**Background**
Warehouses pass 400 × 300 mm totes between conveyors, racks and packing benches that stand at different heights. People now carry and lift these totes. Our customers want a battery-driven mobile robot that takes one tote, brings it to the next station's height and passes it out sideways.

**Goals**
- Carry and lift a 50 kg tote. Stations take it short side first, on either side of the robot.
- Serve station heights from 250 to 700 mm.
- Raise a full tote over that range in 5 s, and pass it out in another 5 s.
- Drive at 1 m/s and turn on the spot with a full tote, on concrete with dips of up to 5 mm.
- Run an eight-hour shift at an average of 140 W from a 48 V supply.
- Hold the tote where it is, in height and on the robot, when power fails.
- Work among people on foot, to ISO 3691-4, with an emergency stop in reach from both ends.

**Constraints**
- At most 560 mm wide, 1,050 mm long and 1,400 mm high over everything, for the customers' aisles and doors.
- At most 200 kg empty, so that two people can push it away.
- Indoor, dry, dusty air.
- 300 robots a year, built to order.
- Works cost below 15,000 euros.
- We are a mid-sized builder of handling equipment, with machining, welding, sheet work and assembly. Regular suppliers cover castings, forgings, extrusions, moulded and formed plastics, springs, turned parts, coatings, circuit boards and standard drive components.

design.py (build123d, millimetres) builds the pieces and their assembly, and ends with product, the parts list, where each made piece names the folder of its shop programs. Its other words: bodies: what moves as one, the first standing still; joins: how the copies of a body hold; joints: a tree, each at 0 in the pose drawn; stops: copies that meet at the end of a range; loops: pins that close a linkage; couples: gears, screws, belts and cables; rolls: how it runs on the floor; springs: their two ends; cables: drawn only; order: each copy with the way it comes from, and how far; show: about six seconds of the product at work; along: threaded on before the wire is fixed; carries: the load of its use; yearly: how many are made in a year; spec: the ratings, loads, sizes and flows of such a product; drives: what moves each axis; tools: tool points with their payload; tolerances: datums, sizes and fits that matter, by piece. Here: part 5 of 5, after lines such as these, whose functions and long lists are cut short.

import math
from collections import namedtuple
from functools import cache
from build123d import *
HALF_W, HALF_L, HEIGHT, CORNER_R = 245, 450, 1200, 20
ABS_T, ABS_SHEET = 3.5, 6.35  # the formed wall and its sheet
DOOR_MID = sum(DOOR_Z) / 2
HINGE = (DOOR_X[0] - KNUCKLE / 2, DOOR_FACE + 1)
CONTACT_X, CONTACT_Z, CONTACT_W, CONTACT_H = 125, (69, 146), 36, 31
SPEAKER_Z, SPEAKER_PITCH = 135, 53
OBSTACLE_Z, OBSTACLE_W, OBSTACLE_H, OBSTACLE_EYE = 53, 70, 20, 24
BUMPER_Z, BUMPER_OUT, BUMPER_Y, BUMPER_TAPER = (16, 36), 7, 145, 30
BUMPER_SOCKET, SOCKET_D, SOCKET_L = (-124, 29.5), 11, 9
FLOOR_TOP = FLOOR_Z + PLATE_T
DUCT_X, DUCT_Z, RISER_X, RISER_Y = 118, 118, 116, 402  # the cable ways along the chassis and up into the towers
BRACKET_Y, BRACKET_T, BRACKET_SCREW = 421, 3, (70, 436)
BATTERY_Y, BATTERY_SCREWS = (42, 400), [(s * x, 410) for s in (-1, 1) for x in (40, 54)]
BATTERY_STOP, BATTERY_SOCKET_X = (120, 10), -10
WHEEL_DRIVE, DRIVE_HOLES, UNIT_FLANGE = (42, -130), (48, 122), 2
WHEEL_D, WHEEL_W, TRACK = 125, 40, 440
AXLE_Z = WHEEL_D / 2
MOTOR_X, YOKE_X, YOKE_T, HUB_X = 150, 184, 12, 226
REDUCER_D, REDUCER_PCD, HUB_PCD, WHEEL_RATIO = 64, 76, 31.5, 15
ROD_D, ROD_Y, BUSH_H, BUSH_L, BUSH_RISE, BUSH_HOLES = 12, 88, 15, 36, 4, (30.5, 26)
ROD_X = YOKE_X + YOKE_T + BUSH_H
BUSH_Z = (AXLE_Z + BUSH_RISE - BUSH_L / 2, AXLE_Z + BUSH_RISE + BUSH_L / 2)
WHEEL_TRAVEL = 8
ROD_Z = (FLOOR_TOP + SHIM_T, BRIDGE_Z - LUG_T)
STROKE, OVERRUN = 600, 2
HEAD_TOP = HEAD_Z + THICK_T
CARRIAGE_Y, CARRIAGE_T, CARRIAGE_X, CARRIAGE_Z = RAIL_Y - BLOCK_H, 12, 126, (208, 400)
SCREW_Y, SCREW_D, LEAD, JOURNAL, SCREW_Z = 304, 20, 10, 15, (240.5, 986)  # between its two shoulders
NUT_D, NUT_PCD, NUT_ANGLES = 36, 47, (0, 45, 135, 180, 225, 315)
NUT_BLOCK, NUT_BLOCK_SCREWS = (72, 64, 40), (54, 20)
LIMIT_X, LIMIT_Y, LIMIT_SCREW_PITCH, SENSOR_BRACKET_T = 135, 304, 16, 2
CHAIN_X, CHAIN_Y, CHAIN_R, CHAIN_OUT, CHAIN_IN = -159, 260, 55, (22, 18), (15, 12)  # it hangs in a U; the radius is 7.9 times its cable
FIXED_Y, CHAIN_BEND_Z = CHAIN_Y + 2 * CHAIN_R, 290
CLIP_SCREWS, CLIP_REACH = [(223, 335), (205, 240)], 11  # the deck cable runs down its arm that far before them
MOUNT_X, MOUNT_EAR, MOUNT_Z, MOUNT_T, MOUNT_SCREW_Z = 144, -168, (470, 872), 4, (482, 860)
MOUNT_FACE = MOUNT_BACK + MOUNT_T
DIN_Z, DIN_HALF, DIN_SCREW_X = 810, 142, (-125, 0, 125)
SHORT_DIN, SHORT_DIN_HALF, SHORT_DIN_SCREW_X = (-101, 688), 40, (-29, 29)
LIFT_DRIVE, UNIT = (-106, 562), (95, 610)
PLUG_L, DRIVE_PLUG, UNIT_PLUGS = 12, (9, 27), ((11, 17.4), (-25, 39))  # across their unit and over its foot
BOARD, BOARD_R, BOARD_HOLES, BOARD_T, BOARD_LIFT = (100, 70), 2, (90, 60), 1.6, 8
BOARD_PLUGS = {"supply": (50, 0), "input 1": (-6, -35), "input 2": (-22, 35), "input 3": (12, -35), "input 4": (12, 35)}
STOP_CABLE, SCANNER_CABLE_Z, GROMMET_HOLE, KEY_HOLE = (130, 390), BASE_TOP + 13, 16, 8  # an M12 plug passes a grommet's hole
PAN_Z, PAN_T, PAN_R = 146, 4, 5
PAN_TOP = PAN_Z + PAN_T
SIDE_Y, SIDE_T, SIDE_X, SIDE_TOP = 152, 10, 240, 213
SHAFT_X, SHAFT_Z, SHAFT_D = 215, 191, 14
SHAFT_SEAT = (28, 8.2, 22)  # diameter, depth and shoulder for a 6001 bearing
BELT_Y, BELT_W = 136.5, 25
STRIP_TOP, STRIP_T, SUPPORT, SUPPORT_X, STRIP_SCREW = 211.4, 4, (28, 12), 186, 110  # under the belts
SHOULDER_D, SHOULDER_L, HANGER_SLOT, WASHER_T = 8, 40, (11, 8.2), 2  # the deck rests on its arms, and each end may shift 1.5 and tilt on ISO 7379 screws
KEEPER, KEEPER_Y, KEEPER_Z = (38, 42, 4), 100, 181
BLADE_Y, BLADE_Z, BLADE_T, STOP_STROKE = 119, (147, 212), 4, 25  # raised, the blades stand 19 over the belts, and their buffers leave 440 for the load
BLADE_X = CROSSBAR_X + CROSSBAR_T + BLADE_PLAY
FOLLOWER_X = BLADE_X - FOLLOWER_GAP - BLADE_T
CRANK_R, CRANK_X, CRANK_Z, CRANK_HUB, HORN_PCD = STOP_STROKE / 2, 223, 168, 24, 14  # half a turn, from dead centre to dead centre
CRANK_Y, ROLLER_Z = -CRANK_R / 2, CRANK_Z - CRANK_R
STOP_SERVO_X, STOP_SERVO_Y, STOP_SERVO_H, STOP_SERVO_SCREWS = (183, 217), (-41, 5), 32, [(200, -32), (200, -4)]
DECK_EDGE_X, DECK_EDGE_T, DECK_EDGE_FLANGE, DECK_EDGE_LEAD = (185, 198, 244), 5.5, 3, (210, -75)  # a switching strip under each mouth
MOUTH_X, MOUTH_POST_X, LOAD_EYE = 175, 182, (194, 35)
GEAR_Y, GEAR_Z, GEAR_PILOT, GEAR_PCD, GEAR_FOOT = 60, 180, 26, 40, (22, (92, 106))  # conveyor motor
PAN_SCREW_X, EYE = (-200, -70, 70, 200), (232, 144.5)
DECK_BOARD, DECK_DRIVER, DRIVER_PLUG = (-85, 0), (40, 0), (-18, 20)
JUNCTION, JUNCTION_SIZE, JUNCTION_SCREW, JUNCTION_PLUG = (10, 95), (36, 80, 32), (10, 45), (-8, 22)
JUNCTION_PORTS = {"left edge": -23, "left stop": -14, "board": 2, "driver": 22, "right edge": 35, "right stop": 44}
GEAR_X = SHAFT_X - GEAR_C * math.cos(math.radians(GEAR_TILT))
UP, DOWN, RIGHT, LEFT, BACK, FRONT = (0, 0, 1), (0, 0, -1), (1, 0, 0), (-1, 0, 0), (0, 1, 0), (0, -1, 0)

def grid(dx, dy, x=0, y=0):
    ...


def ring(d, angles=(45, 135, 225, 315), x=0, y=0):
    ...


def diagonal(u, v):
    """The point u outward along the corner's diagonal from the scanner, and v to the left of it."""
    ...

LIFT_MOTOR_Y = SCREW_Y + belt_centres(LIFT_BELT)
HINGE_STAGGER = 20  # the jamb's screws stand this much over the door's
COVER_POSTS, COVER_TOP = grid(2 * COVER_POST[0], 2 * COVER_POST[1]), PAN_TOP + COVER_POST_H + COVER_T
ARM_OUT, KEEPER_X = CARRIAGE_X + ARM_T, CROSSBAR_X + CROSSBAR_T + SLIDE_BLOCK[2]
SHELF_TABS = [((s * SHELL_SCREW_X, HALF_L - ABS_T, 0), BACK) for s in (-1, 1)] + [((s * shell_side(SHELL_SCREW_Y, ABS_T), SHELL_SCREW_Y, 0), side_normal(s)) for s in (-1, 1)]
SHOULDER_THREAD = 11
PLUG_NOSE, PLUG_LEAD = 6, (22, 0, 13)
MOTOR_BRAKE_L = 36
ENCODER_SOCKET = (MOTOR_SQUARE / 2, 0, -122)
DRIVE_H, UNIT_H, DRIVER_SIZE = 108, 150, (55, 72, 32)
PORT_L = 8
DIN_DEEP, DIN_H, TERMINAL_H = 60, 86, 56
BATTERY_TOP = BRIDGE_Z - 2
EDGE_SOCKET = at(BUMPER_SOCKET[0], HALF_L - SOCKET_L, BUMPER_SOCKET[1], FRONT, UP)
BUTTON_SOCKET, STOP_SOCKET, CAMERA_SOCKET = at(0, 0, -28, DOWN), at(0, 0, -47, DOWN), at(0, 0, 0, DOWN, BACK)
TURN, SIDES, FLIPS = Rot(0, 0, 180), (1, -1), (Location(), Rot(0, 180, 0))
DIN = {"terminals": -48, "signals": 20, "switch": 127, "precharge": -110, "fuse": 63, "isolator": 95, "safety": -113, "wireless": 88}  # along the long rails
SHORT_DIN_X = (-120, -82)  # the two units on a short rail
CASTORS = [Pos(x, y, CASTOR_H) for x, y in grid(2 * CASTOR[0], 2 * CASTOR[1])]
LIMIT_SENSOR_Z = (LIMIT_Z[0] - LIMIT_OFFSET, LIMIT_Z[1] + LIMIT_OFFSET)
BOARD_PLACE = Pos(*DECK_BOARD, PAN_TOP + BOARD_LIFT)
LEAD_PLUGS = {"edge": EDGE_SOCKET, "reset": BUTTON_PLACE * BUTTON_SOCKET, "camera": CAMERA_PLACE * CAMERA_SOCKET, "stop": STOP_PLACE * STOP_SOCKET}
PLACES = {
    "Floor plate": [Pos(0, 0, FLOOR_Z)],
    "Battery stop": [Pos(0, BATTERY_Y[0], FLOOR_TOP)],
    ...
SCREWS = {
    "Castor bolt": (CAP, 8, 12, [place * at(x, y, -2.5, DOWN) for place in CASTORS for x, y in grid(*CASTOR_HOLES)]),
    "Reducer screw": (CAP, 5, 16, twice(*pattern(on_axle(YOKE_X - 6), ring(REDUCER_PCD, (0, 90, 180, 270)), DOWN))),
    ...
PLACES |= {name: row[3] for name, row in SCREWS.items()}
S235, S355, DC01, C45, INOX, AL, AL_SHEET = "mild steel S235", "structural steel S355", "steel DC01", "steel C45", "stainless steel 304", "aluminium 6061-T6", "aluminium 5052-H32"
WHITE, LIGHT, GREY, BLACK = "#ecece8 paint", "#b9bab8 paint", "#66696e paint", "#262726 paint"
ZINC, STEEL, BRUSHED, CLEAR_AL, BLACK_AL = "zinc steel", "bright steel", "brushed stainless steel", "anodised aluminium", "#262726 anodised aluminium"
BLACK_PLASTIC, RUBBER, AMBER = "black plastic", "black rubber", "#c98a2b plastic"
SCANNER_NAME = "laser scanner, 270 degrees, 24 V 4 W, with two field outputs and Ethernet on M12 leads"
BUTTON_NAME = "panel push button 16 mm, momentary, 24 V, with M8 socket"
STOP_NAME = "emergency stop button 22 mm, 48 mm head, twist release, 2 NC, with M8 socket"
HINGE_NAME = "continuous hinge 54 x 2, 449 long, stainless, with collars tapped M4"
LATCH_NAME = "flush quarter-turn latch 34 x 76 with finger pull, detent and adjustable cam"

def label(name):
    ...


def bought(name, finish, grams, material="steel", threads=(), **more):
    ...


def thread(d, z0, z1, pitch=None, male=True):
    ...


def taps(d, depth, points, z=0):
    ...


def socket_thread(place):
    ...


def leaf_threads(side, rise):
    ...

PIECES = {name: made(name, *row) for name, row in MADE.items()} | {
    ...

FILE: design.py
    "Obstacle sensor": bought("time-of-flight obstacle sensor 24 V 2 W", "#55564f plastic", 50, "ABS", taps(4, 10, [(-24, 0), (24, 0)])),
    "Loudspeaker": bought("loudspeaker 64 mm 8 ohm 5 W", "black steel", 110),
    "Safety edge": bought("self-adhesive rubber safety edge 20 x 7 with 8.2 kilohm switch strip and M8 socket, made to length", "#2c2c2c rubber", 160, "rubber EPDM", socket_thread(EDGE_SOCKET)),
    "Hatch nut": {"bought": "CLINCH M3"},
    "Push button": bought(BUTTON_NAME, "#5a5c5c steel", 14, INOX, thread(16, 0, -14, 1) + socket_thread(BUTTON_SOCKET)),
    "Push button nut": bought(BUTTON_NAME, "nickel", 3, "brass", thread(16, -ABS_T, -ABS_T - 3, 1, False)),
    "Levelling sleeve": bought("steel spacer sleeve 5.3 x 8 x 3.5", ZINC, 0.8),
    "Lidar base": bought(SCANNER_NAME, BLACK_PLASTIC, 110, AL, taps(4, 8, [(0, -20), (0, 20)])),
    "Lidar neck": bought(SCANNER_NAME, "grey paint", 40, AL),
    "Laser scanner": bought(SCANNER_NAME, BLACK_PLASTIC, 100, "PC"),
    "Waist grommet": bought("split rubber grommet for a 16 mm hole in 1.5 mm sheet, for two leads", RUBBER, 0.7, "rubber EPDM"),
    "Shelf grommet": bought("split rubber grommet for a 16 mm hole in 3 mm sheet", RUBBER, 1.4, "rubber EPDM"),
    "Docking camera": bought("docking camera 24 V 3 W with lens, Ethernet and supply on one M8 socket", "aluminium", 70, AL, taps(3, 6, [(-15, 0), (15, 0)]) + socket_thread(CAMERA_SOCKET)),
    "Lead plug": bought("angled keyed plug M8, moulded on its lead", BLACK_PLASTIC, 5, "PA6", thread(8, 0, -PLUG_NOSE, 1)),
    "Door leaf": bought(HINGE_NAME, "grey steel", 260, INOX, leaf_threads(1, 0)),
    "Jamb leaf": bought(HINGE_NAME, "grey steel", 310, INOX, leaf_threads(-1, HINGE_STAGGER)),
    "Latch body": bought(LATCH_NAME, BLACK, 120, "zinc"),
    "Latch clamp": bought(LATCH_NAME, ZINC, 25),
    "Latch knob": bought(LATCH_NAME, BLACK, 40, "zinc"),
    "Latch cam": bought(LATCH_NAME, ZINC, 22),
    "Emergency stop body": bought(STOP_NAME, BLACK_PLASTIC, 14, "PA6", thread(22, 0, -16, 1.5)),
    "Emergency stop head": bought(STOP_NAME, "#a8141a plastic", 20, "PA6"),
    "Emergency stop nut": bought(STOP_NAME, "grey plastic", 4, "PA6", thread(22, -ABS_T, -ABS_T - 6, 1.5, False)),
    "Emergency stop contacts": bought(STOP_NAME, "grey plastic", 28, "PA6", socket_thread(STOP_SOCKET)),
    "Shell washer": bought("black polyamide washer 6.4 x 15 x 1.6", BLACK_PLASTIC, 0.3, "PA6"),
}
PIECES["Tower shell"]["inside"] = BLACK_PLASTIC  # black sheet, painted outside
BRIGHT_SCREWS = ("Hatch screw", "Base screw", "Slot plate screw")
PIECES |= {label(name): {"bought": f"{standard} M{d}x{length}", "finish": ZINC if name in BRIGHT_SCREWS else "blackened steel"} for name, (standard, d, length, _) in SCREWS.items()}


# ---------------------------------------------------------------- how it moves and holds together
ENDS, WHEELS, LOWER_COVERS = ("rear", "front"), ("right", "left"), ("Rear lower cover-1", "Front lower cover-1")


def every(*names):
    return [f"{label(name)}-{n + 1}" for name in names for n in range(len(PLACES[name]))]


def of(k, *names):
    """The copies at the rear or right (k = 0), or at the front or left (k = 1)."""
    return [copy for name in names for half in [len(PLACES[name]) // 2] for copy in every(name)[k * half:(k + 1) * half]]


def one(k, name):
    return of(k, name)[0]


def turn(k, vector):
    x, y, z = vector
    return [-x, -y, z] if k else [x, y, z]


def name_of(copy):
    return copy.rpartition("-")[0].partition(",")[0]


def place_of(copy):
    return PLACES[name_of(copy)][int(copy.rpartition("-")[2]) - 1]


def joint(name, kind, on, point, axis, span=None, **more):
    return {"name": name, "type": kind, "on": on, "moves": name, "at": list(point), "axis": list(axis), **({"range": span} if span else {}), **more}

def pairs(first, second, how):
    return [[a, b, how] for a, b in zip(first, second)]


def to_each(copy, others, how):
    return [[copy, other, how] for other in others]


BODIES = {"frame": ["Floor plate-1"], "lift": every(
    "Carriage plate", "Nut bracket", "Carriage arm", "Tie rod", "Ball nut", "Rail block", "Block screw", "Nut bracket screw", "Nut flange screw", "Arm screw", "Tie screw", "Moving link screw",
    "Chain bracket", "Chain bracket screw", "Cable clip", "Clip screw", "Station sensor", "Mouth cover", "Skid", "Deck washer", "Deck bolt washer", "Deck edge", "Deck edge screw",
    "Rear deck side", "Front deck side", "Deck pan", "Crossbar", "Deck hanger", "Strip support", "Wear strip", "Shaft bearing outer ring", "Idler axle", "Idler core", "Conveyor belt",
    "Gear bracket", "Conveyor motor", "Gear belt", "Stop servo", "Slide block", "Keeper", "Load sensor", "Conveyor driver", "Cover standoff", "Deck cover", "Load guide", "Hanger screw",
    "Deck bolt", "Strip screw", "Pan screw", "Crossbar screw", "Keeper screw", "Tension screw", "Gear motor screw", "Gear bracket screw", "Servo screw", "Eye screw",
    "Driver screw", "Deck cover screw", "Guide screw", "Junction box", "Board standoff", "IO board", "Board screw", "Chain end"),
    "conveyor": every("Drive shaft", "Shaft key", "Shaft bearing inner ring", "Deck pulley", "Deck pulley set screw", "Shaft pulley", "Shaft pulley set screw"),
    "conveyor motor": every("Conveyor motor output", "Gear pulley", "Gear pulley set screw")}
JOINTS = [joint("lift", "slide", "frame", (0, 0, STRIP_TOP), UP, [-OVERRUN, STROKE + OVERRUN]),
          joint("conveyor", "hinge", "lift", (SHAFT_X, 0, SHAFT_Z), BACK),
          joint("conveyor motor", "hinge", "lift", (GEAR_X, GEAR_Y, GEAR_Z), BACK)]
COUPLES = [{"follows": "conveyor motor", "drive": "conveyor", "between": ["Gear pulley-1", "Shaft pulley-1"], "belt": "Gear belt-1"}]
STOPS = [{"joint": "lift", "at": -OVERRUN, "between": ["Carriage plate-1", "Lower buffer-1"]}, {"joint": "lift", "at": STROKE + OVERRUN, "between": ["Carriage plate-1", "Upper buffer-1"]}]
DRIVES = [{"joint": "conveyor", "by": ["Conveyor motor-1", "Conveyor motor output-1"], "rated": 4.4, "peak": 8, "speed": 480, "brake": True}]
JOINS = to_each("Floor plate-1", every("Web", "Bulkhead", "Battery stop"), "weld") + pairs(every("Shaft bearing inner ring"), ["Drive shaft-1"] * 2, "press")  # MAG fillet welds
JOINS += to_each("Drive shaft-1", every("Shaft key"), "press") + [["Name plate-1", "Tower shell-2", "glue"]]
SPRINGS, LOOPS = [], []

for n, place in enumerate(CASTORS, 1):
    BODIES |= {f"castor {n}": [f"Castor fork-{n}"], f"castor wheel {n}": [f"Castor wheel-{n}"]}
    JOINTS += [joint(f"castor {n}", "hinge", "frame", place.position, UP), joint(f"castor wheel {n}", "hinge", f"castor {n}", place_of(f"Castor wheel-{n}").position, RIGHT)]

for k, side in enumerate(WHEELS):
    sprung, wheel, rotor, stop, crank = (f"{side} {what}" for what in ("suspension", "wheel", "wheel rotor", "load stop", "stop crank"))
    BODIES[sprung] = of(k, "Yoke", "Reducer housing", "Wheel motor stator", "Wheel motor brake", "Wheel motor encoder", "Slide bush", "Reducer screw", "Wheel motor screw", "Bush screw")
    BODIES[wheel] = of(k, "Wheel tyre", "Wheel hub", "Reducer output", "Hub screw")
    BODIES[rotor] = of(k, "Wheel motor rotor", "Reducer sun", "Reducer set screw")
    BODIES[stop] = of(k, "Stop blade", "Tote buffer", "Stop follower", "Follower spacer", "Follower screw")
    BODIES[crank] = of(k, "Stop crank", "Stop servo horn", "Crank screw", "Roller stud", "Roller")
    JOINTS += [joint(sprung, "slide", "frame", turn(k, (ROD_X, 0, AXLE_Z)), UP, [-WHEEL_TRAVEL, WHEEL_TRAVEL]),
               joint(wheel, "hinge", sprung, turn(k, (TRACK / 2, 0, AXLE_Z)), RIGHT),
               joint(rotor, "hinge", sprung, turn(k, (MOTOR_X, 0, AXLE_Z)), RIGHT),
               joint(stop, "slide", "lift", turn(k, (BLADE_X, 0, KEEPER_Z)), UP, [0, STOP_STROKE]),
               joint(crank, "hinge", "lift", turn(k, (CRANK_X, CRANK_Y, CRANK_Z)), turn(k, RIGHT), [0, 180])]
    LOOPS += [{"between": [stop, crank], "type": "slot", "at": turn(k, (FOLLOWER_X + BLADE_T / 2, CRANK_Y, ROLLER_Z)), "axis": list(RIGHT), "along": list(BACK)}]
    COUPLES += [{"follows": rotor, "drive": wheel, "ratio": WHEEL_RATIO, "between": of(k, "Reducer sun", "Reducer output"), "unit": True}]
    STOPS += [{"joint": sprung, "at": WHEEL_TRAVEL, "between": [one(k, "Slide bush"), one(k, "Bump sleeve")]},
              {"joint": sprung, "at": -WHEEL_TRAVEL, "between": [one(k, "Slide bush"), one(k, "Rebound ring")]},
              {"joint": stop, "at": 0, "between": [one(k, "Stop blade"), one(k, "Slide block")]}]
    DRIVES += [{"joint": wheel, "by": of(k, "Wheel motor stator", "Wheel motor rotor"), "rated": 9, "peak": 18, "speed": 1100, "brake": True},
               {"joint": crank, "by": of(k, "Stop servo", "Stop servo horn"), "rated": 0.8, "peak": 2.5, "speed": 180}]  # 64 N on the blade at mid stroke; it weighs 3
    SPRINGS += [{"copy": copy, "from": [sprung, turn(k, (ROD_X, s * ROD_Y, BUSH_Z[1]))], "to": ["frame", turn(k, (ROD_X, s * ROD_Y, ROD_Z[1]))]} for copy, s in zip(of(k, "Suspension spring"), SIDES)]
    JOINS += to_each(one(k, "Bridge"), [one(k, "Web")] + every("Bulkhead"), "weld") + pairs(of(k, "Bump sleeve", "Rebound ring"), 2 * of(k, "Guide rod"), "press")
    JOINS += to_each(one(k, "Side skirt"), of(k, "Hatch nut"), "press") + pairs(of(k, "Rod circlip"), of(k, "Guide rod"), "snap")

for k, end in enumerate(ENDS):
    screw, rotor, idler, door, latch, button = (f"{end} {what}" for what in ("lift screw", "lift rotor", "idler", "door", "latch", "stop button"))
    BODIES[screw] = of(k, "Ball screw", "Head bearing inner ring", "Foot bearing inner ring", "Circlip", "Lock nut", "Screw pulley", "Screw pulley set screw", "Screw brake disc")
    BODIES[rotor] = of(k, "Lift motor rotor", "Motor pulley", "Motor pulley set screw")
    BODIES[idler] = of(k, "Idler")
    BODIES[door] = of(k, "Door", "Door leaf", "Latch body", "Latch clamp", "Door screw")
    BODIES[latch] = of(k, "Latch knob", "Latch cam")
    BODIES[button] = of(k, "Emergency stop head")
    button_place = place_of(one(k, "Emergency stop head"))
    JOINTS += [joint(screw, "hinge", "frame", turn(k, (0, SCREW_Y, SCREW_Z[1])), UP),
               joint(rotor, "hinge", "frame", turn(k, (0, LIFT_MOTOR_Y, HEAD_TOP)), UP),
               joint(idler, "hinge", "lift", (-SHAFT_X, SIDES[k] * BELT_Y, SHAFT_Z), BACK),
               joint(door, "hinge", "frame", turn(k, (*HINGE, DOOR_MID)), UP, [0, 182], after={latch: 90}),
               joint(latch, "hinge", door, place_of(one(k, "Latch knob")).position, turn(k, BACK), [0, 90], holds_by=of(k, "Latch knob", "Latch body")),
               joint(button, "slide", "frame", button_place.position, -button_place.z_axis.direction, [0, 5], holds_by=of(k, "Emergency stop head", "Emergency stop body"))]
    COUPLES += [{"follows": screw, "drive": "lift", "ratio": -360 / LEAD, "between": of(k, "Ball screw", "Ball nut"), "unit": True},
                {"follows": rotor, "drive": screw, "between": of(k, "Motor pulley", "Screw pulley"), "belt": one(k, "Lift belt")},
                {"follows": idler, "drive": "conveyor", "between": of(k, "Idler", "Deck pulley"), "belt": one(k, "Conveyor belt")}]
    STOPS += [{"joint": door, "at": 0, "between": of(k, "Door", "Strike jamb")}]
    DRIVES += [{"joint": "lift", "by": of(k, "Lift motor stator", "Lift motor rotor"), "rated": 700, "peak": 2000, "speed": 150, "brake": True}]  # half the load; the brake on the screw holds 1250 N
    columns, shelves = of(k, "Sensor column", "Chain column"), of(k, "Lower shelf", "Upper shelf")
    JOINS += to_each(one(k, "Bulkhead"), of(k, "Castor seat", "Cover post", "End deck"), "weld") + pairs(of(k, "Castor seat"), every("Web")[::SIDES[k]], "weld")
    JOINS += to_each(one(k, "End deck"), every("Web") + of(k, "Scanner post", "Cover bracket"), "weld") + [[*of(k, "Scanner post", "Scanner seat"), "weld"]]
    JOINS += [[column, other, "weld"] for column in columns for other in of(k, "Foot plate", "Head plate", "Foot bar", "Head bar") + shelves] + pairs(columns, of(k, "Rail pad"), "weld")
    JOINS += [[level, other, "weld"] for level in shelves for other in of(k, "Panel post", "Hinge jamb", "Strike jamb")] + to_each(one(k, "Top rail"), of(k, "Panel post"), "weld")
    JOINS += to_each(one(k, "End deck"), of(k, "Tower dowel"), "press") + to_each(one(k, "Ball screw"), of(k, "Head bearing inner ring", "Foot bearing inner ring"), "press")
    JOINS += [[*of(k, "Camera window", "Tower shell"), "glue"], [one(k, "Safety edge"), LOWER_COVERS[k], "glue"], [*of(k, "Circlip", "Ball screw"), "snap"]]
    JOINS += to_each(one(k, "Deck hanger"), of(k, "Deck washer"), "rests")
    JOINS += pairs(of(k, "Shell nut"), [shelf for shelf in shelves for _ in SHELF_TABS], "press") + to_each(columns[0], of(k, "Column nut"), "crimp")
    JOINS += pairs(of(k, "Mounting nut"), [column for column in columns for _ in MOUNT_SCREW_Z], "crimp") + to_each(one(k, "Inner panel"), of(k, "Panel stiffener"), "glue")

# Bored seats: a point on the face that locates the piece, and one on the bore's axis
SEATS = {"Yoke": ([ROD_Y, 0, 0], [0, 0, YOKE_T / 2]), "Nut bracket": ([0, NUT_PCD / 2, 0], [0, 0, -NUT_BLOCK[2] / 2]),
         "Rear deck side": ([0, 0, SHAFT_Z], [SHAFT_X, SIDE_T / 2, SHAFT_Z]), "Front deck side": ([0, 0, SHAFT_Z], [SHAFT_X, -SIDE_T / 2, SHAFT_Z])}

RAIL_UNITS = {"DIN rail-1": of(0, "Terminal block", "Signal terminals", "Network switch") + every("Main fuse", "Isolator", "Precharge unit"), "Short DIN rail-1": every("Contactor"),
              "DIN rail-2": of(1, "Terminal block", "Signal terminals", "Network switch") + every("Safety controller", "Wireless unit"), "Short DIN rail-2": every("Charge diode", "Brake release")}
JOINS += [[rail, unit, "snap"] for rail, units in RAIL_UNITS.items() for unit in units]


# ---------------------------------------------------------------- order of assembly
def put(parts, way=None, travel=0, k=0, **more):
    return [{"put": [parts] if isinstance(parts, str) else parts, **({"from": turn(k, way), "travel": travel} if way else {}), **more}]


def along(parts, travel, sense=1):
    """Each copy comes in along its own z; those that come the same way share a step."""
    ways = {}
    for copy in parts:
        ways.setdefault(tuple(round(sense * v, 5) + 0 for v in place_of(copy).z_axis.direction), []).append(copy)
    return [step for way, same in ways.items() for step in put(same, way, travel)]


def screwed(parts):
    return along(parts, max(SCREWS[name_of(copy)][2] for copy in parts) + 2)


def looped(belts):
    """An endless belt is looped over the free ends of its pulleys, which the order calls wound"""
    return put(belts, in_place="wound")


def round_corner(parts, k, *path):
    return put(parts, path=[turn(k, move) for move in path])


def in_turn(parts, way, travel, k=0):
    return [step for copy in parts for step in put(copy, way, travel, k)]


def group(name, steps, way, travel, k=0):
    return [{"group": name, "steps": steps}] + put("@" + name, way, travel, k)


def plugged(k, name):
    return along([of(k, "Lead plug")[list(LEAD_PLUGS).index(name)]], PLUG_NOSE + 2)


def chassis_steps():
    steps = put("Floor plate-1") + put("Battery stop-1", UP, 20) + put(every("Web"), UP, 160) + put(every("Bulkhead"), UP, 160)
    for k in (0, 1):
        steps += put(of(k, "Castor seat"), UP, 80)
        steps += [step for copy, s in zip(of(k, "Cover post"), SIDES) for step in put(copy, (s, 0, 0), 20, k)]
    steps += put(every("Bridge"), UP, 50) + put(every("End deck"), UP, 20) + put(every("Scanner post", "Cover bracket"), UP, 20) + put(every("Scanner seat"), UP, 20)
    steps += along(every("Duct trim", "Riser trim"), 12)
    for n in range(1, 5):
        steps += put([f"Castor {part}-{n}" for part in ("plate", "fork", "wheel")], DOWN, 100)
    return steps + screwed(every("Castor bolt"))


def drive_steps(k):
    steps = put(of(k, "Yoke")) + put(of(k, "Reducer housing", "Reducer sun", "Reducer set screw", "Reducer output"), LEFT, 60, k) + screwed(of(k, "Reducer screw"))
    steps += put(of(k, "Wheel motor stator", "Wheel motor rotor", "Wheel motor brake", "Wheel motor encoder"), LEFT, 40, k) + screwed(of(k, "Wheel motor screw"))
    for unit in zip(of(k, "Slide bush"), of(k, "Guide rod")):
        steps += put(list(unit), RIGHT, 40, k)
    steps += screwed(of(k, "Bush screw")) + put(of(k, "Wheel hub", "Wheel tyre"), RIGHT, 50, k) + screwed(of(k, "Hub screw"))
    steps += put(of(k, "Rebound ring"), DOWN, 30) + put(of(k, "Rod circlip"), DOWN, 10) + put(of(k, "Bump sleeve"), UP, 60) + put(of(k, "Suspension spring"), UP, 60)
    steps += put(of(k, "Spring plate"), UP, 20) + screwed(of(k, "Rod top screw"))  # with the bushes on their rebound rings, these draw the springs down by 7.5
    return group(f"{WHEELS[k]} drive module", steps, RIGHT, 240, k) + screwed(of(k, "Module screw")) + put(of(k, "Rod shim"), RIGHT, 45, k) + screwed(of(k, "Rod screw"))


def tower_steps(k):
    end = ENDS[k]
    steps = put(of(k, "Foot plate")) + put(of(k, "Sensor column", "Chain column"), UP, 20) + put(of(k, "Rail pad"), FRONT, 70, k) + put(of(k, "Foot bar", "Head bar"), BACK, 30, k)
    steps += put(of(k, "Head plate"), UP, 20)
    for n, shelf in enumerate(of(k, "Lower shelf", "Upper shelf")):
        steps += group(f"{shelf} with its nuts", put(shelf) + along(of(k, "Shell nut")[4 * n:4 * n + 4], 6), BACK, 200, k)
    steps += put(of(k, "Panel post"), FRONT, 20, k) + put(of(k, "Top rail"), UP, 20) + put(of(k, "Hinge jamb", "Strike jamb"), FRONT, 40, k)
    steps += along(of(k, "Column nut", "Mounting nut"), 14)
    blocks = of(k, "Rail block")
    for n, rail in enumerate(of(k, "Profile rail")):
        steps += put([rail, *blocks[2 * n:2 * n + 2]], FRONT, 90, k)
    covered = [copy for copy in of(k, "Rail screw") if place_of(copy).position.Z < CARRIAGE_Z[1] + 20]
    steps += screwed([copy for copy in of(k, "Rail screw") if copy not in covered])
    steps += [step | {"aside": {copy: [0, 0, STROKE / 2] for copy in blocks}} for step in screwed(covered)]
    spindle = put(of(k, "Ball screw", "Ball nut")) + put(of(k, "Nut bracket"), DOWN, 170) + screwed(of(k, "Nut flange screw"))
    spindle += put(of(k, "Head housing", "Head bearing inner ring"), UP, 80) + put(of(k, "Lock nut"), UP, 60)
    spindle += put(of(k, "Foot housing", "Foot bearing inner ring"), DOWN, 90) + put(of(k, "Circlip"), DOWN, 75)
    steps += along(of(k, "Lower buffer", "Upper buffer"), 12) + group(f"{end} spindle", spindle, FRONT, 100, k)
    steps += screwed(of(k, "Head housing screw", "Foot housing screw"))  # each is tightened with the nut run up to it, which lines the screw up with the rails
    steps += put(of(k, "Carriage plate"), FRONT, 40, k) + screwed(of(k, "Block screw")) + screwed(of(k, "Nut bracket screw"))
    steps += put(of(k, "Screw brake", "Screw brake disc"), DOWN, 30) + screwed(of(k, "Brake screw")) + put(of(k, "Screw pulley", "Screw pulley set screw"), UP, 35)
    motor = put(of(k, "Motor plate")) + put(of(k, "Lift motor stator", "Lift motor rotor", "Lift motor encoder"), DOWN, 40) + screwed(of(k, "Lift motor screw"))
    motor += put(of(k, "Motor pulley", "Motor pulley set screw"), UP, 35)
    steps += group(f"{end} lift motor", motor, UP, 150) + looped(of(k, "Lift belt")) + screwed(of(k, "Motor plate screw"))
    steps += put(of(k, "Belt guard"), UP, 45) + screwed(of(k, "Guard screw"))
    steps += put(of(k, "Carriage arm"), FRONT, 60, k) + screwed(of(k, "Arm screw"))
    if k == 0:
        steps += put("Chain bracket-1", LEFT, 30) + screwed(every("Chain bracket screw")) + along(every("Cable clip"), 10) + screwed(every("Clip screw"))
    steps += put(of(k, "Waist"), BACK, 160, k) + round_corner(of(k, "Waist screw"), k, (0, 0, -100), (0, 100, 0))
    steps += along(of(k, "Waist grommet", "Shelf grommet"), 8)
    steps = put(of(k, "Tower dowel"), UP, 20) + group(f"{end} tower", steps, UP, 200) + screwed(of(k, "Tower bolt"))
    for bracket, sensor, nut in zip(of(k, "Sensor bracket"), of(k, "Limit sensor"), of(k, "Limit sensor nut")):
        steps += group(f"{sensor} on its bracket", put(bracket) + put(sensor, BACK, 35, k) + put(nut, FRONT, 30, k), RIGHT, 15, k)
    return steps + put(of(k, "Sensor bracket screw"), RIGHT, 140, k)


def electric_steps(k):
    rails = of(k, "DIN rail", "Short DIN rail")
    steps = put(of(k, "Mounting plate")) + along(rails, 20) + screwed(of(k, "DIN rail screw")) + in_turn([unit for rail in rails for unit in RAIL_UNITS[rail]], BACK, 20, k)
    steps += along([one(k, "Lift drive"), ("DC converter-1", "Navigation computer-1")[k]], 20) + screwed(of(k, "Unit screw"))
    steps = group(f"{ENDS[k]} electrics", steps, BACK, 120, k) + screwed(of(k, "Mounting plate screw"))
    pocket = put(of(k, "Camera pocket")) + along(of(k, "Docking camera"), 30) + screwed(of(k, "Camera screw")) + plugged(k, "camera")
    steps += group(f"{ENDS[k]} camera", pocket, RIGHT, 70, k) + screwed(of(k, "Pocket screw"))
    if k == 0:
        steps += along(["Chain spacer-1"], 10) + put(every("Energy chain", "Chain end"), in_place="threaded") + screwed(every("Fixed link screw"))
        steps += round_corner(every("Moving link screw"), k, (0, -60, 0), (-120, 0, 0))
    steps += group(f"{ENDS[k]} panel", put(of(k, "Inner panel")) + put(of(k, "Panel stiffener"), BACK, 15, k), FRONT, 90, k)
    steps += put(of(k, "Right edge strip", "Left edge strip"), FRONT, 90, k) + screwed(of(k, "Panel screw"))
    steps += along(of(k, "Slot plate"), 10) + screwed(of(k, "Slot plate screw"))
    return steps + put(of(k, "Tie rod"), FRONT, 30, k) + screwed(of(k, "Tie screw"))


def deck_steps():
    shaft = put("Drive shaft-1") + put(every("Shaft key")[1], UP, 10) + put(every("Shaft pulley", "Shaft pulley set screw"), BACK, 110) + put(every("Shaft key")[::2], UP, 10)
    axle = put("Idler axle-1")
    for k, way in enumerate((BACK, FRONT)):
        shaft += put(of(k, "Deck pulley", "Deck pulley set screw"), way, 60) + put(of(k, "Shaft bearing inner ring", "Shaft bearing outer ring"), way, 15)
        axle += put(of(k, "Idler", "Idler core"), way, 50)
    steps = put("Deck pan-1")
    for k, side in enumerate(WHEELS):
        drive = put(of(k, "Stop servo", "Stop servo horn")) + along(of(k, "Stop crank"), 10) + screwed(of(k, "Crank screw")) + along(of(k, "Roller stud", "Roller"), 6)
        steps += group(f"{side} stop drive", drive, UP, 50)
    steps += screwed(every("Servo screw")) + put("Front deck side-1", UP, 20) + screwed(every("Pan screw")[::2])
    for name, parts, seat in (("drive shaft", shaft, SHAFT_SEAT[1]), ("idlers", axle, SIDE_T)):
        steps += [{"group": name, "steps": parts}] + round_corner("@" + name, 0, (0, seat + 0.5, 0), (0, 0, 80))
    motor = put("Gear bracket-1") + put(every("Conveyor motor", "Conveyor motor output"), FRONT, 45) + screwed(every("Gear motor screw")) + put(every("Gear pulley", "Gear pulley set screw"), BACK, 35)
    steps += group("conveyor motor", motor, UP, 70) + looped(every("Gear belt")) + put("Rear deck side-1", BACK, 30) + screwed(every("Pan screw")[1::2]) + screwed(every("Gear bracket screw"))
    steps += put(every("Strip support"), UP, 30) + put("Deck hanger-1", BACK, 20) + put("Deck hanger-2", FRONT, 20) + screwed(every("Hanger screw"))
    steps += put(every("Wear strip"), UP, 20) + screwed(every("Strip screw")) + put(every("Conveyor belt"), in_place="threaded") + screwed(every("Tension screw"))
    for k, side in enumerate(WHEELS):
        blade = put(of(k, "Stop blade")) + along(of(k, "Tote buffer", "Follower spacer"), 10) + put(of(k, "Stop follower"), LEFT, 10, k) + screwed(of(k, "Follower screw"))
        stop = put(of(k, "Crossbar")) + put(of(k, "Slide block"), RIGHT, 10, k) + group(f"{side} blade", blade, UP, 70)
        steps += put(of(k, "Station sensor"), RIGHT, 30, k) + group(f"{side} stop", stop, RIGHT, 30, k) + screwed(of(k, "Crossbar screw")) + put(of(k, "Keeper"), RIGHT, 10, k) + screwed(of(k, "Keeper screw"))
    steps += put(every("Load sensor", "Conveyor driver", "Junction box"), UP, 70) + screwed(every("Eye screw")) + screwed(every("Driver screw"))
    steps += along(every("Board standoff"), 10) + along(every("IO board"), 20) + screwed(every("Board screw")) + put(every("Deck edge"), DOWN, 10) + screwed(every("Deck edge screw"))
    steps += along(every("Cover standoff"), 70) + put(every("Deck cover", "Mouth cover"), UP, 20) + put(every("Skid"), UP, 20) + screwed(every("Deck cover screw"))
    steps += put(every("Load guide"), UP, 20) + screwed(every("Guide screw"))
    return along(every("Deck washer"), 10) + group("deck", steps, UP, HEIGHT - PAN_Z + 10) + along(every("Deck bolt washer"), 10) + along(every("Deck bolt"), SHOULDER_L + SHOULDER_THREAD + 2)


def cover_steps(k):
    end = ENDS[k]
    bracket = put(of(k, "End bracket")) + along(of(k, "Obstacle sensor"), 20) + screwed(of(k, "Obstacle sensor screw"))
    if k:
        bracket += along(every("Charging contact", "Loudspeaker"), 20) + screwed(every("Contact screw", "Speaker screw"))
    steps = group(f"{end} fittings", bracket, BACK, 70, k) + screwed(of(k, "End bracket screw"))
    cover = put(LOWER_COVERS[k]) + put(of(k, "Safety edge"), BACK, 320, k) + plugged(k, "edge")
    steps += group(f"{end} lower cover", cover, BACK, 320, k) + screwed(of(k, "Cover screw"))
    skirt = put(of(k, "Side skirt")) + along(of(k, "Hatch nut"), 5) + put(of(k, "Side hatch"), RIGHT, 10, k) + screwed(of(k, "Hatch screw"))
    steps += group(f"{WHEELS[k]} skirt", skirt, RIGHT, 20, k) + screwed(of(k, "Skirt screw"))
    base = put(of(k, "Base cover")) + along(of(k, "Push button"), 35) + along(of(k, "Push button nut"), 30, -1) + plugged(k, "reset")
    steps += group(f"{end} base cover", base, BACK, 220, k) + screwed(of(k, "Base screw")) + along(of(k, "Levelling sleeve"), 6)
    scanner = put(of(k, "Levelling plate")) + put(of(k, "Lidar base", "Lidar neck", "Laser scanner"), UP, 20) + screwed(of(k, "Lidar screw"))
    steps += group(f"{end} scanner", scanner, (1, 1, 0), 120, k)
    steps += round_corner(of(k, "Levelling screw")[:1], k, (0, 0, 18), (-90, 90, 0)) + round_corner(of(k, "Levelling screw")[1:], k, (0, 0, 18), (60, 60, 0))
    door = put(of(k, "Door")) + put(of(k, "Door leaf", "Jamb leaf"), LEFT, 20, k) + screwed(of(k, "Door screw"))
    door += along(of(k, "Latch body", "Latch knob"), 40) + along(of(k, "Latch clamp"), 40, -1)
    steps += group(f"{end} door", door, BACK, 50, k) + screwed(of(k, "Jamb screw")) + along(of(k, "Latch cam"), 4, -1)
    shell = put(of(k, "Tower shell")) + along(of(k, "Camera window"), 20, -1) + along(of(k, "Emergency stop body", "Emergency stop head"), 25)
    shell += along(of(k, "Emergency stop nut"), 20, -1) + along(of(k, "Emergency stop contacts"), 20, -1) + plugged(k, "stop") + (along(["Name plate-1"], 10) if k else [])
    return steps + group(f"{end} shell", shell, BACK, 230, k) + along(of(k, "Shell washer"), 10) + screwed(of(k, "Shell screw"))


ORDER = chassis_steps() + drive_steps(0) + drive_steps(1)
ORDER += put(every("Wheel drive"), UP, 20) + screwed(every("Wheel drive screw")) + put(every("Bay lid", "Sill"), UP, 50) + screwed(every("Lid screw", "Sill screw"))
ORDER += put("Battery-1", BACK, 420) + screwed(every("Battery screw")) + tower_steps(0) + tower_steps(1)
ORDER += electric_steps(0) + electric_steps(1) + deck_steps() + cover_steps(0) + cover_steps(1)


# ---------------------------------------------------------------- cables
def cable(d, finish, corners, k=0):
    """Straight runs with bends of 3.3 d between corners (x, y, z); a body's name among them holds for those that follow."""
    body, points, bodies = "frame", [], []
    for corner in corners:
        if isinstance(corner, str):
            body = corner
        else:
            points.append(Vector(*turn(k, corner)))
            bodies.append(body)
    runs = [(b - a).normalized() for a, b in zip(points, points[1:])]
    way = [(bodies[0], points[0], runs[0])]
    for body, corner, before, after in zip(bodies[1:], points[1:], runs, runs[1:]):
        short = 3.3 * d * math.tan(math.radians(before.get_angle(after)) / 2)
        way += [(body, corner - before * short, before)] + [(body, corner + after * short, after)] * (short > 0.1)
    way.append((bodies[-1], points[-1], runs[-1]))
    return {"d": d, "finish": finish, "through": [[body, [round(v, 2) for v in point], [round(v, 4) for v in run]] for body, point, run in way]}


def turned_half(corners):
    return [turn(1, corner) for corner in corners]


POWER, SIGNAL, SAFETY, CORE, NETWORK = "#d9691e rubber", "dark grey rubber", "#d8b824 rubber", "#a8141a rubber", "#2f7d4a rubber"
NEAR, MID, FAR, OUT = (MOUNT_FACE + deep for deep in (10, UNIT_PLUGS[0][1], DRIVE_PLUG[1], UNIT_PLUGS[1][1]))  # four layers of cables on the mounting plate
TERMINAL_Z, UNIT_Z, SHORT_Z = ((z - h / 2, z + h / 2) for z, h in ((DIN_Z, TERMINAL_H), (DIN_Z, DIN_H), (SHORT_DIN[1], DIN_H)))
DRIVE_PLUG_Z, UNIT_PLUG_Z = LIFT_DRIVE[1] - DRIVE_H / 2 - PLUG_L, UNIT[1] + UNIT_H / 2 + PLUG_L
TRUNK_Y, PLUG_Z, ON_PAN, PORT_Z, ON_ARM = RISER_Y - 9, PAN_TOP + BOARD_LIFT + BOARD_T + 3, PAN_TOP + 3, PAN_TOP + DRIVER_PLUG[1], -ARM_OUT - 4.6
CHAIN_CORNERS = ring(2 * CHAIN_R / math.cos(math.radians(15)), range(-15, -180, -30), CHAIN_Y + CHAIN_R, CHAIN_BEND_Z)


def lane(x, y, z):
    """From the terminals down to z."""
    return [(x, y, TERMINAL_Z[0]), (x, y, z)]


def network_lane(x):
    """From the switch round the unit under it, to x."""
    return [(134, FAR, UNIT_Z[0]), (134, FAR, 745), (152, FAR, 715), (152, FAR, 450), (x, FAR, 450)]


def trunk(d, finish, rear, front, x):
    """From tower to tower through the risers and the duct at x; front: as it would lie in the rear tower."""
    down = [(x, TRUNK_Y, DUCT_Z), (x, -TRUNK_Y, DUCT_Z)]
    return cable(d, finish, rear + down + turned_half(front)[::-1])


def jumper(d, finish, one_end, other_end, y, level, k=0):
    """Between two ends (x, z) in one layer, by a level run."""
    (x0, z0), (x1, z1) = one_end, other_end
    return cable(d, finish, [(x0, y, z0), (x0, y, level), (x1, y, level), (x1, y, z1)], k)


def plug(name, out=-6):
    """The contacts of a plug on the board, or a point that far before its mouth."""
    x, y = BOARD_PLUGS[name]
    x, y = (x + out, y) if name == "supply" else (x, y + out * math.copysign(1, y))
    return tuple((BOARD_PLACE * Pos(x, y, BOARD_T + 3)).position)


def lead_end(name, out=20):
    """The last run of a lead into its M8 plug."""
    return [tuple((LEAD_PLUGS[name] * Pos(PLUG_LEAD) * Pos(x, 0, 0)).position) for x in (out, 0)]


def port(name, y):
    """From the junction box out to y."""
    return ["lift", (JUNCTION_PORTS[name], JUNCTION[1] - JUNCTION_SIZE[0] / 2 - PORT_L, PORT_Z), (JUNCTION_PORTS[name], y, PORT_Z)]


# Rails
#   48 V permanent: battery (35 Ah, 60 A fuse in the pack) - isolator - 40 A fuse - rear terminals; 6 mm2. It lies ahead of the contactors, and has two branches:
#       5 A to the DC converter (0.75 mm2), so that the controls start with the isolator and stay on through every stop
#       25 A from the charging contacts: contacts - charge diode - charge trunk - this rail; 4 mm2. The diode keeps the contacts dead, and needs no supply to wake a flat pack
#   0 V, the return of every load: front terminals - power trunk - rear terminals - the isolator's second pole - battery; 6 mm2, with no fuse or contactor in it
#   48 V drives, 35 A peak: permanent rail - contactor 1 - contactor 2 - rear terminals - power trunk - front terminals; 6 mm2. Nothing else feeds it:
#       the precharge relay bridges contactor 2 only. Branch fuses: 15 A for a servo drive (2.5 mm2), 5 A for the conveyor driver (0.75 mm2)
#   24 V, 8 A: DC converter - rear terminals - 24 V trunk - front terminals; 1.5 mm2. Branches of 2 A: computer, switches, safety controller, scanners, sensors, I/O board, drive logic and brakes
#   24 V switched, 2 A: an output of the safety controller, for the two stop servos
#   signal trunk: 36 cores of 0.25 mm2 between the two signal terminals, for CAN and the safety circuits; network trunk between the two switches
# Loads
#   wheel motors, with brake and encoder: a wheel drive each (15 A peak), by one hybrid cable; each drive by a hybrid feed from the front terminals
#   lift motors with encoder: the lift drive of their tower (15 A peak), by one hybrid cable; the brake on each screw: that drive's brake output, by the terminals
#   brake release: its key gives 24 V from the rail or a service battery straight to the wheel or the screw brakes, with the drives off; the robot is then pushed, or its deck lifted by hand
#   deck cable, for continuous flexing: 48 V, 24 V, switched 24 V, CAN and the two switching strips, through the energy chain to the junction box
#   conveyor motor, with brake and Hall sensors, and the two load sensors: the conveyor driver (5 A); four station sensors: the I/O board
#   stop servos (0.5 A): the junction box; each reports its crank's angle, and the robot drives or lifts a tote only with both blades up. The belts back a tote off 5 before a blade drops
#   stop buttons, safety edges, deck edges, lift limit sensors, the scanners' field outputs and reset buttons: inputs of the safety controller,
#       whose outputs work both contactors, the precharge relay, the switched 24 V and the servo drives' safe torque off
#   scanners, cameras and Wi-Fi: the switches, and so the computer; obstacle sensors and loudspeaker: the computer, by the signal terminals. There is no fan.
# Stops
#   a scanner's field or a stop button: the drives ramp down, and 1.5 s later torque is taken off and the brakes close; an edge or a limit sensor: at once
#   the deck comes down by its weight, with no push from the motors, and at 30 mm/s in its last 150; both ends stop if their heights differ by 2, or one motor's torque falls away
# A cable is drawn with all its cores as one; the ties that bind the looms are left out
CABLES = [
    cable(10, POWER, [(DIN["isolator"], OUT, UNIT_Z[0]), (DIN["isolator"], OUT, 730), (BATTERY_SOCKET_X, OUT, 730), (BATTERY_SOCKET_X, OUT, 500), (BATTERY_SOCKET_X, FAR, 450),
                      (BATTERY_SOCKET_X, FAR, 280), (BATTERY_SOCKET_X, BATTERY_Y[1] - 8, 220), (BATTERY_SOCKET_X, BATTERY_Y[1] - 8, BATTERY_TOP + 12)]),
    jumper(5, CORE, (DIN["isolator"], UNIT_Z[1]), (DIN["fuse"] - 3, UNIT_Z[1]), OUT, 872),
    jumper(5, CORE, (DIN["fuse"], UNIT_Z[0]), (-20, TERMINAL_Z[0]), OUT, 748),  # the permanent rail
    jumper(5, RUBBER, (DIN["isolator"] + 9, UNIT_Z[1]), (DIN["terminals"], TERMINAL_Z[1]), MID, 872),  # the 0 V rail, back to the isolator's second pole
    jumper(8, POWER, (-20, TERMINAL_Z[0]), (UNIT[0] - UNIT_PLUGS[0][0], UNIT_PLUG_Z), MID, 728),  # from it to the converter, and 24 V back
    jumper(5, CORE, (-83, TERMINAL_Z[0]), (SHORT_DIN_X[0], SHORT_Z[1]), OUT, 752),
    jumper(5, CORE, (SHORT_DIN_X[0], SHORT_Z[0]), (SHORT_DIN_X[1], SHORT_Z[0]), FAR, 626),
    cable(5, CORE, [(-72, OUT, SHORT_Z[1]), (-72, OUT, TERMINAL_Z[0])]),  # the drives' rail
    cable(4, CORE, [(-104, FAR, UNIT_Z[0]), (-104, FAR, 757), (-92, FAR, 741), (-92, FAR, SHORT_Z[1])]),  # precharge, across contactor 2
    jumper(3, SAFETY, (-130, SHORT_Z[1]), (7, TERMINAL_Z[1]), NEAR, 876), jumper(3, SAFETY, (DIN["precharge"], UNIT_Z[1]), (2, TERMINAL_Z[1]), NEAR, 870),
    jumper(3, SAFETY, (-93, SHORT_Z[1]), (-3, TERMINAL_Z[1]), NEAR, 864),
    trunk(10, POWER, lane(-40, FAR, 322) + [(-128, TRUNK_Y, 242)], lane(-18, FAR, 300) + [(128, TRUNK_Y, 244)], -128),
    trunk(9, POWER, lane(-29, FAR, 316) + [(-117, TRUNK_Y, 236)], lane(-29, FAR, 292) + [(117, TRUNK_Y, 236)], -117),
    trunk(6, SIGNAL, lane(-20, FAR, 310) + [(-108, TRUNK_Y, 230)], lane(-39, FAR, 284) + [(108, TRUNK_Y, 228)], -108),
    trunk(10, SAFETY, lane(20, FAR, 310) + [(112, TRUNK_Y, 230)], lane(20, FAR, 328) + [(20, 426, 292), (-112, 426, 268), (-112, TRUNK_Y, 212)], 112),
    trunk(6, NETWORK, network_lane(40) + [(40, FAR, 315), (126, TRUNK_Y, 238)], network_lane(40) + [(40, FAR, 333), (40, 438, 302), (-126, 438, 276), (-126, TRUNK_Y, 215)], 126),
    jumper(10, SAFETY, (DIN["safety"], UNIT_Z[1]), (0, TERMINAL_Z[1]), FAR, 890, 1),
    jumper(8, SIGNAL, (28, TERMINAL_Z[0]), (UNIT[0] - UNIT_PLUGS[0][0], UNIT_PLUG_Z), MID, 728, 1),
    cable(5, NETWORK, [(UNIT[0] - UNIT_PLUGS[1][0], OUT, UNIT_Z[0]), (UNIT[0] - UNIT_PLUGS[1][0], OUT, UNIT_PLUG_Z)], 1),
    jumper(5, NETWORK, (DIN["wireless"], UNIT_Z[1]), (DIN["switch"], UNIT_Z[1]), OUT, 872, 1),
    *(jumper(5, CORE, (-83, TERMINAL_Z[0]), (SHORT_DIN_X[0], SHORT_Z[1]), y, 752, 1) for y in (FAR, OUT)),  # to the charge diode and back
    cable(5, SIGNAL, [(-72, FAR, SHORT_Z[1]), (-72, FAR, TERMINAL_Z[0])], 1),  # brake release
    cable(6, POWER, lane(-14, MID, 402) + [(74, MID, 402), (74, MID, 335), (80, 404, 305), (CONTACT_X, 404, 262), (CONTACT_X, 404, CONTACT_Z[1]), (CONTACT_X, BRACKET_Y + BRACKET_T, CONTACT_Z[1])], 1),
    cable(6, POWER, lane(-22, MID, 394) + [(62, MID, 394), (62, MID, 331), (68, 404, 301), (114, 404, 256), (114, 404, 130), (CONTACT_X, 404, 104), (CONTACT_X, 404, CONTACT_Z[0]),
                                           (CONTACT_X, BRACKET_Y + BRACKET_T, CONTACT_Z[0])], 1),
    cable(3, SIGNAL, lane(19, NEAR, 222) + [(8, 398, 212), (8, 398, SPEAKER_Z + 18.5)], 1),
    cable(7, RUBBER, lane(-62, FIXED_Y, 750) + [(CHAIN_X, FIXED_Y, 750), (CHAIN_X, FIXED_Y, CHAIN_BEND_Z), *[(CHAIN_X, y, z) for y, z in CHAIN_CORNERS], "lift", (CHAIN_X, CHAIN_Y, CHAIN_BEND_Z), (CHAIN_X, CHAIN_Y, 356),
                     (ON_ARM, CHAIN_Y, 392), (ON_ARM, CLIP_SCREWS[0][0] - CLIP_REACH, 392), (ON_ARM, CLIP_SCREWS[0][0] - CLIP_REACH, 305), (ON_ARM, CLIP_SCREWS[1][0] - CLIP_REACH, 270),
                     (ON_ARM, CLIP_SCREWS[1][0] - CLIP_REACH, PAN_TOP + 7), (ON_ARM, JUNCTION[1] + JUNCTION_PLUG[0], PAN_TOP + 7), (-75, JUNCTION[1] + JUNCTION_PLUG[0], PAN_TOP + JUNCTION_PLUG[1]),
                     (JUNCTION[0] - JUNCTION_SIZE[1] / 2 - PLUG_L, JUNCTION[1] + JUNCTION_PLUG[0], PAN_TOP + JUNCTION_PLUG[1])]),
    cable(5, POWER, port("driver", DRIVER_SIZE[1] / 2 + PLUG_L)),
    cable(4, SIGNAL, port("board", 30) + [(JUNCTION_PORTS["board"], 0, PLUG_Z), plug("supply")]),
    cable(3, SAFETY, port("left edge", 57) + [(-160, 57, PORT_Z), (-DECK_EDGE_LEAD[0], -DECK_EDGE_LEAD[1], PORT_Z), (-DECK_EDGE_LEAD[0], -DECK_EDGE_LEAD[1], PAN_TOP + 1)]),
    cable(3, SIGNAL, port("left stop", 50) + [(-160, 50, PORT_Z), (-160, 25, PORT_Z), (-STOP_SERVO_X[0], 25, PORT_Z)]),
    cable(3, SAFETY, port("right edge", 51) + [(84, 51, PORT_Z), (84, -92, PAN_TOP + 7), (165, -92, PAN_TOP + 7), (*DECK_EDGE_LEAD, PORT_Z), (*DECK_EDGE_LEAD, PAN_TOP + 1)]),
    cable(3, SIGNAL, port("right stop", 57) + [(92, 57, PORT_Z), (92, -84, PAN_TOP + 7), (172, -84, PAN_TOP + 7), (172, -25, PAN_TOP + 7), (STOP_SERVO_X[0], -25, PAN_TOP + 7)]),
    cable(5, POWER, ["lift", (GEAR_X - 18, GEAR_Y - 135, GEAR_Z), (GEAR_X - 18, -95, GEAR_Z), (JUNCTION_PORTS["driver"], -95, PORT_Z), (JUNCTION_PORTS["driver"], -DRIVER_SIZE[1] / 2 - PLUG_L, PORT_Z)]),
    cable(3, SIGNAL, ["lift", (LOAD_EYE[0] - 10, LOAD_EYE[1] - 2, ON_PAN - 1), (DECK_DRIVER[0] + DRIVER_SIZE[0] / 2, LOAD_EYE[1] - 2, ON_PAN - 1)]),
    cable(3, SIGNAL, ["lift", (10 - LOAD_EYE[0], -LOAD_EYE[1], ON_PAN), (-172, -LOAD_EYE[1], ON_PAN), (-150, -15, ON_PAN), (DECK_DRIVER[0] - DRIVER_SIZE[0] / 2, -15, ON_PAN)]),
]
for n, (x, y) in enumerate(grid(2 * EYE[0] - 20, 2 * EYE[1]), 1):
    name = f"input {n}"
    across = [(-170, y, ON_PAN), (-170, plug(name, 25)[1], PLUG_Z)] if (x < 0 < y) else [(plug(name)[0], y, ON_PAN - 1), (*plug(name, 50)[:2], ON_PAN)]
    CABLES += [cable(3, SIGNAL, ["lift", (x, y, ON_PAN), *across, plug(name, 25), plug(name)])]

for k, s in enumerate(SIDES):
    motor_x, feed_x, plug_y, plug_z = s * (WHEEL_DRIVE[0] - DRIVE_PLUG[0]), -s * (WHEEL_DRIVE[0] + DRIVE_PLUG[0]), WHEEL_DRIVE[1] - DRIVE_H / 2 - PLUG_L, FLOOR_TOP + DRIVE_PLUG[1]
    socket_x, encoder_z = s * (MOTOR_X + ENCODER_SOCKET[2]), HEAD_TOP + ENCODER_SOCKET[2] + MOTOR_BRAKE_L
    lift_x = [LIFT_DRIVE[0] + side * DRIVE_PLUG[0] for side in SIDES]
    bay = ([(-52, 400, 215), (feed_x, 400, plug_z)], [(-42, 400, 215), (-42, 400, 88), (feed_x, 330, plug_z)])[k]
    CABLES += [
        cable(7, POWER, lane((-52, -42)[k], MID, 260) + bay + [(feed_x, -plug_y, plug_z)], 1),
        cable(8, POWER, [(motor_x, plug_y, plug_z), (motor_x, plug_y - 30, plug_z), (motor_x, plug_y - 30, 106), (socket_x, -108, 106), f"{WHEELS[k]} suspension", (socket_x, -60, AXLE_Z), (socket_x, -ENCODER_SOCKET[0], AXLE_Z)]),
        jumper(7, POWER, (-50, TERMINAL_Z[0]), (lift_x[0], DRIVE_PLUG_Z), FAR, 470, k),
        cable(8, POWER, [(lift_x[1], FAR, DRIVE_PLUG_Z), (lift_x[1], FAR, 466), (-165, 398, 466), (-165, 398, encoder_z), (-70, LIFT_MOTOR_Y, encoder_z), (-ENCODER_SOCKET[0], LIFT_MOTOR_Y, encoder_z)], k),
        cable(4, SIGNAL, lane(13, NEAR, 213) + [(16, 389, 205), (16, 389, 162), (16, SCREW_Y + 34.5, 162)], k),
        cable(4, SAFETY, lane(-5, NEAR, 232) + [(-72, NEAR, 214), (-84, 411, 204), (-118, 411, 204), (-118, 411, 150), (-205, 428, 150), (-205, 428, 110), (BUMPER_SOCKET[0], 428, 110)] + lead_end("edge")[1:], k),
        cable(4, SIGNAL, lane(1, NEAR, 226) + [(-62, NEAR + 8, 205), (-62, 412, 198), (-62, 412, 70), (0, 408, OBSTACLE_Z), (0, BRACKET_Y + BRACKET_T, OBSTACLE_Z)], k),
        cable(4, SAFETY, lane(7, NEAR, 226) + [(2, 430, 222), (-70, 430, 222), (-70, 430, 250), (70, 430, 250)] + lead_end("reset", 48), k),
        cable(4, SIGNAL, lane(25, NEAR, LIMIT_SENSOR_Z[0]) + [(LIMIT_X, NEAR, LIMIT_SENSOR_Z[0]), (LIMIT_X, LIMIT_Y + 23, LIMIT_SENSOR_Z[0])], k),
        cable(4, SIGNAL, [(34, NEAR, TERMINAL_Z[1]), (34, NEAR, 880), (LIMIT_X, NEAR, 880), (LIMIT_X, NEAR, 920), (LIMIT_X, 341, 950), (LIMIT_X, 341, LIMIT_SENSOR_Z[1]), (LIMIT_X, LIMIT_Y + 23, LIMIT_SENSOR_Z[1])], k),
        jumper(4, POWER, (-25, TERMINAL_Z[1]), (12, TERMINAL_Z[1]), OUT, 858, k),  # 24 V for the signal terminals
        jumper(4, SIGNAL, (42, TERMINAL_Z[1]), (120, UNIT_Z[1]), NEAR, 870, k),
        cable(5, NETWORK, [(134, FAR, UNIT_Z[1]), (134, FAR, 895)] + lead_end("camera", 24), k),
        cable(5, SAFETY, [(20, FAR, TERMINAL_Z[1]), (20, FAR, 890), (100, STOP_CABLE[1], 890), (*STOP_CABLE, 920), (*STOP_CABLE, 1042), (STOP_CABLE[0], 275, 1042), (215, 275, 1042), (215, 345, 1075),
                          (215, 345, 1139)] + lead_end("stop", 23), k),  # with slack for the shell to come off
    ]
    for finish, v, start in ((SAFETY, 3, lane(31, NEAR, 445) + [(126, NEAR, 445)]), (NETWORK, -3, [(134, NEAR, UNIT_Z[0]), (134, NEAR, 745), (152, NEAR, 715), (152, NEAR, 480)])):
        CABLES += [cable(5, finish, start + [(*diagonal(-80, v), 428), (*diagonal(-80, v), SCANNER_CABLE_Z), (*diagonal(-32, v), SCANNER_CABLE_Z)], k)]

product = {
    "name": "Warehouse tote lifting mobile robot",
    "yearly": 300,
    "pieces": PIECES,
    "bodies": BODIES,
    "joins": JOINS,
    "joints": JOINTS,
    "stops": STOPS,
    "loops": LOOPS,
    "couples": COUPLES,
    "springs": SPRINGS,
    "drives": DRIVES,
    "rolls": {"along": list(FRONT), "wheels": [[f"{side} wheel", one(k, "Wheel tyre")] for k, side in enumerate(WHEELS)] + [[f"castor wheel {n}", f"Castor wheel-{n}"] for n in range(1, 5)]},
    "tools": [{"on": "Deck cover-1", "at": [0, 0, COVER_TOP], "payload_kg": 50}],
    "carries": [{"on": every("Wear strip"), "newtons": 490}],
    "tolerances": {name: {"general": "ISO 2768-mK", "datums": [seat, bore], "features": [{"at": bore, "size": "H7", "ra": 1.6}]} for name, (seat, bore) in SEATS.items()},
    "cables": CABLES,
    "order": ORDER,
    "show": [{"move": {"right stop crank": 180, "left stop crank": 180}, "seconds": 0.5},
             {"move": {"roll": 600}, "seconds": 1.5},
             {"move": {"lift": STROKE}, "seconds": 2},
             {"move": {"right stop crank": 0}, "seconds": 0.5},
             {"move": {"conveyor": 1080}, "seconds": 1.5, "steady": True},
             {"move": {"lift": 0, "left stop crank": 0}, "seconds": 2}],
    "spec": {"size": [2 * (HALF_W + BUMPER_OUT), 2 * (HALF_L + BUMPER_OUT), 1234], "grams": 150000, "volts": 48, "watts": 140, "run_hours": 8,
             "loads": [*({"on": buffer, "newtons": 250, "way": list(RIGHT)} for buffer in of(0, "Tote buffer")),  # a full tote that runs against them
                       {"on": "Load guide-1", "newtons": 250, "way": list(BACK)}]},
}
